We supply server racks and need a vertical finger duct with a cover, to keep patch and power cords tidy beside the equipment.
Technicians change cords from the aisle, one at a time, while the rack runs.

1. Volume: 4,000 sections a year, made in batches. Works cost: at most €20 a section. New tooling: at most €15,000.
2. Two sections stand end to end in a 40U rack, so each must fit within 20U (889 mm). The space beside the equipment is 115 mm wide and 95 mm deep, mountings included.
3. Each section holds 50 cords of up to 7.5 mm, 6 kg in all, without lasting bend. Cords must be able to run on into the next section.
4. Cords leave on both sides, through exits no more than 35 mm apart within a section. A cord must go in or out without being unplugged.
5. The cover comes off by hand from the aisle, with a pull of at most 50 N and no free space above or below. It must stay on when upright and must not rattle.
6. The section hangs without tools in our racks' keyholes: two, one above the other, at 622.3 mm centres. The eye is 20 mm, the slot 10 to 11 mm and the sheet up to 2 mm thick before paint.
7. In racks without keyholes, the same section is fixed with four M5 screws to cage nuts. These sit 44.45 mm apart in level side rails, which can be set at any height.
8. Mass: at most 2.5 kg, so that one person can hang it.
9. If the duct is metal, it must take the rack's earth lead (M4 ring lug), which may arrive from behind or from either side.
10. Black, to match the rack.
11. The maker is a sheet-metal shop that builds racks. It has no roll-forming line and no welding labour to spare.

# The design

**What the cords and the technician ask for**

Fifty cords of 7.5 mm have a section of 50 × 44 = 2,200 mm². Loosely laid cords fill about half of a trough, so I need some 4,400 mm². I design for 70 N of cable rather than the 59 N that 6 kg weighs. With the duct's own 21 N, 91 N hangs from the rack.

That weight acts about 41 mm in front of the rack's sheet. With mounts 622 mm apart, it pulls the upper one outward with 91 × 41 / 622 = 6 N. Pulling off the cover loads that mount far more, as the check shows.

**A folded steel trough, open toward the aisle**

An extruded PVC duct needs no earth. For the bending stiffness of 1 mm steel, though, its wall must be about 4 mm thick, since steel is some 75 times stiffer. It also needs two dies, and most of the work would leave the shop. Folded steel uses the shop's trade and leaves the tooling money for one small mould.

The channel is a U in DC01 steel, 852 mm long and 100 mm wide. Below the grooves near its finger tips it is 98 mm wide and 54 mm deep inside, or 5,300 mm². Both ends are open.

The mass limit sets the sheet. At 1.5 mm the channel alone would weigh about 2.1 kg, which leaves too little for a cover of 0.7 kg. At 1 mm it weighs about 1.4 kg.

**Slots that let a plugged cord in**

Closed holes would mean unplugging each cord and threading it through, so the slots run out through the free edge of the wall. One slot per rack unit would put exits 44 mm apart, which is too far. Thirty slots a side over 800 mm give a pitch of 27.6 mm.

Each slot is 10 mm wide and starts 25 mm from the back. With the cover on, about 31 mm of its length stays open, enough for four of the largest cords in a row. The finger corners beside the slots have a 2 mm radius where cords pass.

The fingers between are 17.6 mm wide. If all 70 N hung on one fingertip, along the wall, the stress at the foot would be 70 × 36 / 51.5 = 49 MPa.

**A cover that is its own latch**

A cover that slides in needs its own length free above or below, and the next section is there. A hinge along one wall would cross the slot mouths on that side. Separate latches add parts against a €20 aim. So the cover snaps on.

Each finger ends in an inward V groove, with flanks at 45 and 35 degrees to the depth. The cover, 0.8 mm DC01, has matching V lips that lie in these grooves from outside. Flank faces flank with 0.14 mm between bare sheets, which is room for two powder coats of 0.07 mm. The fingertips stand about 2 mm a side wider than the noses of the lips, and this overlap holds the cover.

A finger held rigidly at its foot can't give that much. Pushed 2.8 mm, with the outward lean described below, it would see 3 × 210,000 × 1 × 2.8 / (2 × 36²) = 681 MPa, far above yield. The strip below the slots and the back therefore have to bend too, so I leave both flat and without ribs. The cover is pressed on from one end, so only a few fingers bend at a time. I estimate under 80 MPa that way, still to be tested.

Against rattle, the walls are folded 0.75 degrees open. Closing the cover springs each groove in by about 60 × sin 0.75° = 0.8 mm, and that preload keeps the faces together.

The upright cover weighs 6.8 N. Two tabs in each lip, 6 mm wide and 2 mm high, are lanced inward and stand in the slots on either side of the middle finger, with 0.5 mm of play before coating. They carry the cover if friction doesn't.

The tabs are also the cover's end stops. Round dimples would let a hard push along its length slide it off, and it could drop on someone. Against the tabs' square edges, a push of 200 N puts 100 N on the middle finger of each wall, or 100 × 36 / 51.5 = 70 MPa at its foot.

To open it, the technician hooks a finger under a corner at the end and pulls. One edge peels off and the cover swings out about the other lip.

**Hanging in keyholes, or screwed flat**

Hooks cut from the back would be in the way when the section is screwed to rails. Removable buttons leave the back flat. There are two, 622.3 mm apart on the centre line, in black PA6-GF30.

The 17.5 mm head passes the 20 mm eye, and the 9.5 mm neck drops into the slot. Just outside the neck's 0.5 mm corner radii the gap is about 2.5 mm, for a 2 mm sheet with its paint. The 25 mm base holds the duct 4 mm off the rack.

Each button is held by one countersunk M4x12 screw. It goes through the back into a loose steel plate inside, 30 mm square, 3 mm thick and tapped M4. The plate spreads the button's pull, which the bare sheet couldn't bear, as the check shows. The screw ends flush with the plate, so no point reaches the cords.

The earth leads have seats of their own. One millimetre of sheet gives only 1.4 turns of M4 thread, and weld nuts need labour that the shop lacks. So each seat is a collar drawn 1.2 mm inward and tapped, 2.2 mm long in all.

The back has four such seats and each wall four more. They are meant for the rack's earth lead, from behind or from the side. Three pairs of 5.5 mm holes, 44.45 mm apart across the back, take the M5 screws.

Paint lies between the cover and the channel, so a chafed power cord could make the cover live. It therefore has its own earth lead, 2.5 mm² and 400 mm long, which lets the cover swing out before the lead is parted. An M4x5 screw holds the lead's ring lug to a wall seat from inside. At the other end, a right-angled push-on connector parts by hand. It fits a blade 6.3 mm wide and 9 mm long, lanced from the middle of the cover's front and turned inward. The lead is bought ready-made. It bends as the cover moves, so the model shows the blade and the seats but not the lead or its screw.

**Tools the shop can use for 4,000 a year**

The turret punch cuts both blanks and the plates. All sixty slots are alike, so one tool serves them, and the collars, tabs and blade are formed there too. The press brake folds the channel from the fingertips inward and the cover from the lips inward. Every such bend has an inside radius of 0.8 mm. The die is parted where the tabs lie, so that they stay free of it.

Both pieces are then powder coated black, with the collars and the blade kept bare. The plates are coated too, and tapped afterwards. The cover hangs on the line by a 5.5 mm hole near each end.

The 8,000 buttons a year are injection moulded. Two slides form the neck, and pockets in the base avoid a thick lump of nylon. The screws are bought, blackened and with a locking patch, because nylon creeps and the clamp force will fade.

**Putting it together**

1. Check the coated channel for burrs and gauge the free width over the fingertips, about 94 mm.
2. Hold a plate inside the back at each button's hole, set the two buttons on the back and drive their screws from outside to 0.6 N m.
3. Screw the cover's earth lead to one of the wall seats nearest the middle, and push its connector onto the cover's blade.
4. Lay the cover on, with its tabs in the slots beside the middle finger, and press it home from one end.

**Check against the brief**

- Works cost and tooling: not costed. Both must be worked out before release, at 4,000 a year, against €20 a section and €15,000. The self-latching cover and the tapped collars serve the works cost, and the shared slot tool serves the tooling limit. The plates and the cover's earth lead add to the works cost.
- Length: met, 852 mm in 889 mm.
- Width and depth: met, 100 mm of 115 mm and 83 mm of 95 mm, with buttons. While swinging off, the cover reaches about 5 mm past one wall, within the 7.5 mm there when the duct is centred.
- Fifty cords: met, 2,200 mm² of cord in 5,300 mm², with open ends.
- 6 kg without lasting bend: to be tested. The finger sum above gives 49 MPa of the 140 MPa that DC01 can be relied on for, but only for a load along the wall.
- Exits: met, 27.6 mm apart on both sides, with 35 mm allowed, and open to plugged cords. Across the joint of two sections the gap is at least 52 mm.
- Cover pull of at most 50 N: to be tested. I estimate 29 N, and 20 to 38 N over the folding tolerance.
- No space above or below: met for the cover, since it swings out toward the aisle, but not for the finger that hooks it. That reaches into the gap between two sections, 37 mm when they hang 20U apart. For an end without a gap, the cover needs a grip on its front, which isn't in the model yet.
- Cover stays on, no rattle: to be tested.
- Keyholes: met by the sizes above.
- M5 screws: met, with six holes for four screws, once the buttons and their plates are off and the rails are set 370 or 740 mm apart.
- Mass: met, about 2.1 kg of 2.5 kg.
- Earth lead: met from either side. Behind, only 4 mm is free to the rack's sheet, so that screw needs a low head, and whether the rack's lug and lead fit there must be worked out. The cover is earthed to the channel by its own lead. Whether that connector parts with at most 50 N is to be tested; if not, a looser one is needed.
- Black: met by paint, nylon and screws; only the earth seats, the blade and the plates' threads are bare.
- Shop: met, with no roll-forming or welding.

The thin sheet has its price. A bare fingertip pushed in or out bears about 11 N: 11 × 36 / 2.93 = 135 MPa, close to the 140 MPa that DC01 can be relied on for. Whether that suits hands and tugged cords stays open, to be asked of the buyer; if not, the fingers must be wider or thicker.

The back is the other weak spot. A 50 N pull at the cover's upper end puts 50 × 737 / 622 = 59 N on the upper button, plus the 6 N from the weight. I estimate that 60 N on a collar in the bare sheet already stresses the back to about the same 140 MPa, so these 65 N would bend it for good: 140 × 65 / 60 = 152 MPa. Hence the plates. In a back 98 mm wide, the stress goes with 1 + 1.3 × ln(62 / r), where r is the radius over which the sheet is held. That is 5.2 for the collar's 2.5 mm and 2.8 for the plate's 15 mm, which leaves 152 × 2.8 / 5.2 = 82 MPa.

The back must still be tested with its plates, together with the cover pull and the stress in the fingers there, both of which the plates may raise. A pull at a corner also twists the duct on its centre-line buttons, which this sum leaves out. That must be worked out before release, as must the back on rails 370 mm apart: without plates, one pair of M5 screws can take 50 × 796 / 370 = 108 N there.

design.py (build123d, millimetres) builds the pieces and their assembly, and ends with product, the parts list, where each made piece names the folder of its shop programs. Its other words: bodies: what moves as one, the first standing still; joints: a tree, each at 0 in the pose drawn; holds_by: the pair that keeps a setting, or hand, or load; followers: pushed along until they touch; order: each copy with the way it comes from, and how far; show: about six seconds of the product at work; stands: false if it is held, hung or bolted down; mounted: what a wall, door or bench holds; comes_out: pulls right out; part_of: the larger machine; limbs: a latch, tab or flap that bends as part of its piece; carries: the load of its use; yearly: how many are made in a year; spec: the ratings, loads, sizes and flows of such a product; turn: leaves its place by turning; tools: tool points with their payload.

FILE: design.py
from math import cos, radians, sin, tan

from build123d import *


LENGTH, WIDTH, DEPTH = 852, 100, 73
BEND_R = 0.8  # inside radius of every bend made on the brake
COAT = 0.07  # powder on each face, left out of the pieces

# Channel; the section's sizes lie on the middle of the sheet
CHANNEL_T = 1
CREASE = 55  # from the back to where the groove begins
GROOVE_FLANK, GROOVE_ANGLE = 9.5, 45
TIP, LATCH_ANGLE = 5, 35  # the cover's latch flank lies flat on the finger tips
SLOTS, SLOT_W, SLOT_ROOT, SLOT_SPAN = 30, 10, 25, 800
SLOT_PITCH = SLOT_SPAN / (SLOTS - 1)
MOUTH_R = 2  # finger corners that the cables pass, under the cover
WALL_LEAN = 0.75  # degrees that each wall springs outward with the cover off, against rattle
WALL_FOOT, WALL_FLEX = 2, 2.5  # where a wall bends, and the degrees that it can give to the cover

# Mounting faces
RACK_U = 44.45
BUTTON_X = 14 * RACK_U / 2  # tool-less rack keyholes, 14 U apart
M4_HOLE, M5_HOLE = 4.5, 5.5  # clearance holes, ISO 273 medium
INNER_SEAT_X, END_SEAT_X = 171, SLOT_SPAN / 2
SEATS_X = [side * x for x in (INNER_SEAT_X, END_SEAT_X) for side in (-1, 1)]  # in back and walls
WALL_SEAT_Y = 15
COLLAR_H = 1.2  # each seat is a collar inside, tapped M4 and left bare, for the rack's earth lead or the cover's
PAIR_PITCH, PAIR_SPAN, PAIRS = 370, RACK_U, 3  # for M5 screws; a pair meets two cage nuts, 1 U apart, in a level side rail

# Cover
COVER_T = 0.8
LIP, LATCH_FLANK = 7.8, 7.5
SHOULDER_ANGLE = 45
COVER_SWING = 30  # degrees toward the aisle, at which the second lip lifts out
COVER_HOLE, COVER_HOLE_IN = 5.5, 40
COVER_HOLE_X = LENGTH / 2 - COVER_HOLE_IN
# Two tabs in each lip stand in the slots beside the middle finger; they carry the upright cover and stop it lengthwise
TAB_W, TAB_H, TAB_IN, TAB_PLAY = 6, 2, 3, 0.5
TAB_X = (SLOT_PITCH - SLOT_W + TAB_W) / 2 + TAB_PLAY
BLADE_W, BLADE_H = 6.3, 9  # left bare, for the push-on connector of the cover's earth lead

# Button
BASE_D, BASE_H = 25, 4
HEAD_D, HEAD_H = 17.5, 2
BUTTON_H = 10
NECK_D, NECK_H = 9.5, 2.5  # for a rack keyhole with an eye of 20 and a slot of 10 to 11, in sheet to 2
BORE_D, SCREW_TOP = 9, 8
BUTTON_WALL, RIB, RIBS = 2, 1.2, 6  # the base is cored out from behind
EDGE_R, DRAFT = 0.5, 1

# Countersunk screw DIN 965 M4x12, tightened to 0.6 N m; it ends flush with the plate
THREAD_D, THREAD_PITCH = 4, 0.7
SCREW_L = 12
SUNK_D, SUNK_H = 7.5, 2.2
CROSS_L, CROSS_W, CROSS_DEPTH = 4.4, 1, 2
SEAT_H = SCREW_TOP - SUNK_H + (M4_HOLE - THREAD_D) / 2  # foot of the button's countersink

# Plate inside the back, tapped for a button's screw; it spreads the button's pull over the sheet
PLATE_W, PLATE_T = 30, SCREW_L - SCREW_TOP - CHANNEL_T

UP = (Align.CENTER, Align.CENTER, Align.MIN)


def way(angle):
    return Vector(cos(radians(angle)), sin(radians(angle)))


def channel_line():
    """Corner, crease, groove root and finger tip of one wall, as (depth, half width)."""
    corner = Vector(CHANNEL_T / 2, (WIDTH - CHANNEL_T) / 2)
    crease = Vector(CREASE, corner.Y)
    root = crease + way(-GROOVE_ANGLE) * GROOVE_FLANK
    return [corner, crease, root, root + way(LATCH_ANGLE) * TIP]


def cover_line():
    """Shoulder, crest, nose and lip end of one side: the lip lies on the groove's flank, the latch flank on the finger tip."""
    root, apart = channel_line()[2], (CHANNEL_T + COVER_T) / 2 + 2 * COAT
    on_lip, on_latch = root + way(90 - GROOVE_ANGLE) * apart, root + way(90 + LATCH_ANGLE) * apart
    nose = Axis(on_lip, way(-GROOVE_ANGLE)).intersect(Axis(on_latch, way(LATCH_ANGLE)))
    crest = nose + way(LATCH_ANGLE) * LATCH_FLANK
    rise = DEPTH - COVER_T / 2 - crest.X
    shoulder = crest + Vector(rise, -rise * tan(radians(SHOULDER_ANGLE)))
    return [shoulder, crest, nose, nose - way(-GROOVE_ANGLE) * LIP]


def folded(side, thickness):
    """The section of a sheet that is bent alike on both sides."""
    with BuildSketch() as section:
        with BuildLine():
            FilletPolyline(*[(p.X, -p.Y) for p in reversed(side)], *side, radius=BEND_R + thickness / 2)
        trace(line_width=thickness)
    return section.sketch


def make_channel():
    with BuildPart() as channel:
        with BuildSketch(Plane.YZ):
            add(folded(channel_line(), CHANNEL_T))
        extrude(amount=LENGTH / 2, both=True)
        # Finger slots of both walls
        with BuildSketch():
            with Locations((0, DEPTH)), GridLocations(SLOT_PITCH, 0, SLOTS, 1):
                SlotOverall(2 * (DEPTH - SLOT_ROOT), SLOT_W, rotation=90)
        extrude(amount=WIDTH / 2, both=True, mode=Mode.SUBTRACT)
        tip_y = channel_line()[-1].X
        corners = channel.edges().filter_by_position(Axis.Y, tip_y - CHANNEL_T / 4, tip_y + CHANNEL_T / 4)
        fillet(corners.filter_by_position(Axis.X, -SLOT_SPAN / 2 - SLOT_W, SLOT_SPAN / 2 + SLOT_W), MOUTH_R)
        # Screw holes of the back
        with BuildSketch(Plane.XZ):
            with GridLocations(PAIR_PITCH, PAIR_SPAN, PAIRS, 2):
                Circle(M5_HOLE / 2)
            with GridLocations(2 * BUTTON_X, 0, 2, 1):
                Circle(M4_HOLE / 2)
        extrude(amount=-CHANNEL_T, mode=Mode.SUBTRACT)
        # Tapped collars of back and walls
        walls = [Plane((0, WALL_SEAT_Y, side * WIDTH / 2), (1, 0, 0), (0, 0, -side)) for side in (-1, 1)]
        with Locations(-Plane.XZ, *walls), Locations([(x, 0) for x in SEATS_X]):
            Cylinder((THREAD_D + CHANNEL_T) / 2, CHANNEL_T + COLLAR_H, align=UP)
            Cylinder(THREAD_D / 2, CHANNEL_T + COLLAR_H, align=UP, mode=Mode.SUBTRACT)
    return channel.part


def make_cover():
    with BuildPart() as cover:
        with BuildSketch(Plane.YZ):
            add(folded(cover_line(), COVER_T))
        extrude(amount=LENGTH / 2, both=True)
        with BuildSketch(Plane.XZ.offset(-DEPTH)):
            with GridLocations(2 * COVER_HOLE_X, 0, 2, 1):
                Circle(COVER_HOLE / 2)
        extrude(amount=COVER_T, mode=Mode.SUBTRACT)
        # Tabs of the lips and blade of the front: each is lanced from the sheet and turned inward beside its window
        spot, inward = cover_line()[-1] + way(-GROOVE_ANGLE) * TAB_IN, way(-90 - GROOVE_ANGLE)
        lips = [Plane((0, spot.X, side * spot.Y), (side, 0, 0), (0, inward.X, side * inward.Y)) for side in (-1, 1)]
        front = [Plane((0, DEPTH - COVER_T / 2, 0), (1, 0, 0), (0, -1, 0))]
        for planes, places, width, height in ((lips, (-TAB_X, TAB_X), TAB_W, TAB_H), (front, (0,), BLADE_W, BLADE_H)):
            with Locations(planes), Locations([(x, 0) for x in places]):
                Box(width, height, 2 * COVER_T, align=(Align.CENTER, Align.MAX, Align.CENTER), mode=Mode.SUBTRACT)
                Box(width, COVER_T, COVER_T / 2 + height, align=(Align.CENTER, Align.MIN, Align.MIN))
    return cover.part


def make_button():
    slope = tan(radians(DRAFT))
    # One of the pockets between hub, rim and ribs
    with BuildPart() as pocket:
        with BuildSketch() as ring:
            Circle(BASE_D / 2 - BUTTON_WALL)
            Circle(M4_HOLE / 2 + BUTTON_WALL, mode=Mode.SUBTRACT)
            with PolarLocations(BASE_D / 4, RIBS):
                Rectangle(BASE_D / 2, RIB, mode=Mode.SUBTRACT)
        extrude(ring.faces().sort_by(Axis.Y)[-1], BASE_H - BUTTON_WALL)
        draft(pocket.faces().sort_by(Axis.Z)[1:-1], Plane.XY, DRAFT)
        fillet(pocket.edges().filter_by_position(Axis.Z, EDGE_R, BASE_H), EDGE_R)
    with BuildPart() as button:
        with BuildSketch(Plane.XZ) as half:
            Polygon((M4_HOLE / 2, 0), (BASE_D / 2, 0), (BASE_D / 2, BASE_H),
                    (NECK_D / 2, BASE_H + slope * (BASE_D - NECK_D) / 2), (NECK_D / 2, BASE_H + NECK_H),
                    (HEAD_D / 2, BUTTON_H - HEAD_H), (HEAD_D / 2, BUTTON_H), (BORE_D / 2, BUTTON_H),
                    (BORE_D / 2, SEAT_H + (BORE_D - M4_HOLE) / 2), (M4_HOLE / 2, SEAT_H), align=None)
            corners = half.vertices().filter_by_position(Axis.X, NECK_D / 2, BASE_D)
            fillet(corners.filter_by_position(Axis.Y, BASE_H / 2, BUTTON_H + EDGE_R), EDGE_R)
        revolve(axis=Axis.Z)
        with PolarLocations(0, RIBS):
            add(pocket, mode=Mode.SUBTRACT)
    return button.part


def make_screw():
    with BuildPart() as screw:
        with BuildSketch(Plane.XZ):
            Polygon((0, 0), (0, -SCREW_L), (THREAD_D / 2, -SCREW_L), (THREAD_D / 2, -SUNK_H),
                    (SUNK_D / 2, (SUNK_D - THREAD_D) / 2 - SUNK_H), (SUNK_D / 2, 0), align=None)
        revolve(axis=Axis.Z)
        # Cross recess
        with BuildSketch(Plane.XZ.rotated((0, 0, 45)), Plane.XZ.rotated((0, 0, -45))):
            Polygon((-CROSS_L / 2, 0), (-CROSS_W / 2, -CROSS_DEPTH), (CROSS_W / 2, -CROSS_DEPTH), (CROSS_L / 2, 0), align=None)
        extrude(amount=CROSS_W / 2, both=True, mode=Mode.SUBTRACT)
    return screw.part


def make_plate():
    with BuildPart() as plate:
        with BuildSketch():
            RectangleRounded(PLATE_W, PLATE_W, MOUTH_R)
        extrude(amount=-PLATE_T)
        fillet(plate.faces().sort_by(Axis.Z)[0].edges(), EDGE_R)  # toward the cords
        Cylinder(THREAD_D / 2, 2 * PLATE_T, mode=Mode.SUBTRACT)
    return plate.part


if __name__ == "__main__":
    channel, cover, button, screw, plate = make_channel(), make_cover(), make_button(), make_screw(), make_plate()
    seats = [Location((x, 0, WIDTH / 2), (90, 0, 0)) for x in (-BUTTON_X, BUTTON_X)]
    assembly = Compound(children=[
        Location((0, 0, WIDTH / 2)) * channel,  # Channel-1
        Location((0, 0, WIDTH / 2)) * cover,  # Cover-1
        *[seat * button for seat in seats],  # Button
        *[seat * Location((0, 0, SCREW_TOP)) * screw for seat in seats],  # Screw
        *[seat * Location((0, 0, -CHANNEL_T)) * plate for seat in seats],  # Plate
    ])

product = {
    "name": "Vertical finger duct cable organizer, 20U section",
    "yearly": 4000,
    "pieces": {
        "Channel": {"folder": "channel", "material": "steel DC01", "finish": "black paint"},
        "Cover": {"folder": "cover", "material": "steel DC01", "finish": "black paint"},
        "Button": {"folder": "button", "material": "PA6-GF30", "finish": "black plastic"},
        "Screw": {"bought": f"countersunk screw DIN 965 M{THREAD_D}x{SCREW_L}, cross recess, with locking patch",
                  "material": "steel, class 4.8", "finish": "blackened steel", "grams": 1.3,
                  "threads": [{"male": True, "d": THREAD_D, "pitch": THREAD_PITCH, "from": [0, 0, -SUNK_H], "to": [0, 0, -SCREW_L]}]},
        "Plate": {"folder": "plate", "material": "steel DC01", "finish": "black paint"},
    },
    "bodies": {"duct": ["Channel-1"], "cover": ["Cover-1"]},
    # Pulled at one corner, the cover peels off one wall with 29 N and swings out about its other lip.
    # Along its length, its tabs leave it only their play.
    "joints": [{"name": "cover", "type": "turn-slide", "on": "duct", "moves": "cover",
                "at": [0, cover_line()[-1].X, WIDTH / 2 - cover_line()[-1].Y], "axis": [1, 0, 0],
                "range": {"slide": [2 * COAT - TAB_PLAY, TAB_PLAY - 2 * COAT], "turn": [-COVER_SWING, 0]},
                "comes_out": True, "holds_by": ["Cover-1", "Channel-1"]}],
    # The fingers give one after another, and the back bows with them; here each wall bends as a whole
    "limbs": [{"name": name, "of": "Channel-1", "box": [[-LENGTH, WALL_FOOT, low], [LENGTH, DEPTH, low + WIDTH / 2]],
               "at": [0, WALL_FOOT, WIDTH / 2 + side * channel_line()[0].Y], "axis": [-side, 0, 0], "range": [0, WALL_FLEX]}
              for name, side, low in (("upper wall", 1, WIDTH / 4), ("lower wall", -1, -WIDTH * 3 / 4))],
    "followers": [{"joint": name, "between": [name, "Cover-1"], "toward": -1} for name in ("upper wall", "lower wall")],
    "order": [
        {"put": ["Channel-1"]},
        {"put": ["Plate-1", "Plate-2"], "from": [0, 1, 0], "travel": 80},
        {"put": ["Button-1", "Button-2"], "from": [0, -1, 0], "travel": 20},
        {"put": ["Screw-1", "Screw-2"], "from": [0, -1, 0], "travel": 30},
        {"put": ["Cover-1"], "from": [0, 1, 0], "travel": 30},  # its lips cam the fingers in
    ],
    "show": [{"move": {"cover.turn": -COVER_SWING}, "seconds": 3}, {"move": {"cover.turn": 0}, "seconds": 3}],
    "stands": False,
    "mounted": ["Button-1", "Button-2"],
    "part_of": "server rack",
    "carries": [{"on": ["Channel-1"], "newtons": 70, "way": [-1, 0, 0]}],  # 7 kg of cable, with the duct upright
    "spec": {
        "size": [LENGTH, DEPTH + BUTTON_H, WIDTH],
        "grams": 2110,  # passive: no watts, air, coolant or current
        # The holes that space the buttons, the pairs for cage nuts, and the earth lead's thread; keyholes have no standard
        "mates": [["Channel-1", face] for face in (f"holes {2 * BUTTON_X:.1f}", f"holes {PAIR_SPAN}", f"M{THREAD_D}")],
        "swap": {"pull": [0, 1, 0], "grip": "Cover-1", "release": "upper wall", "tools": False},
    },
}
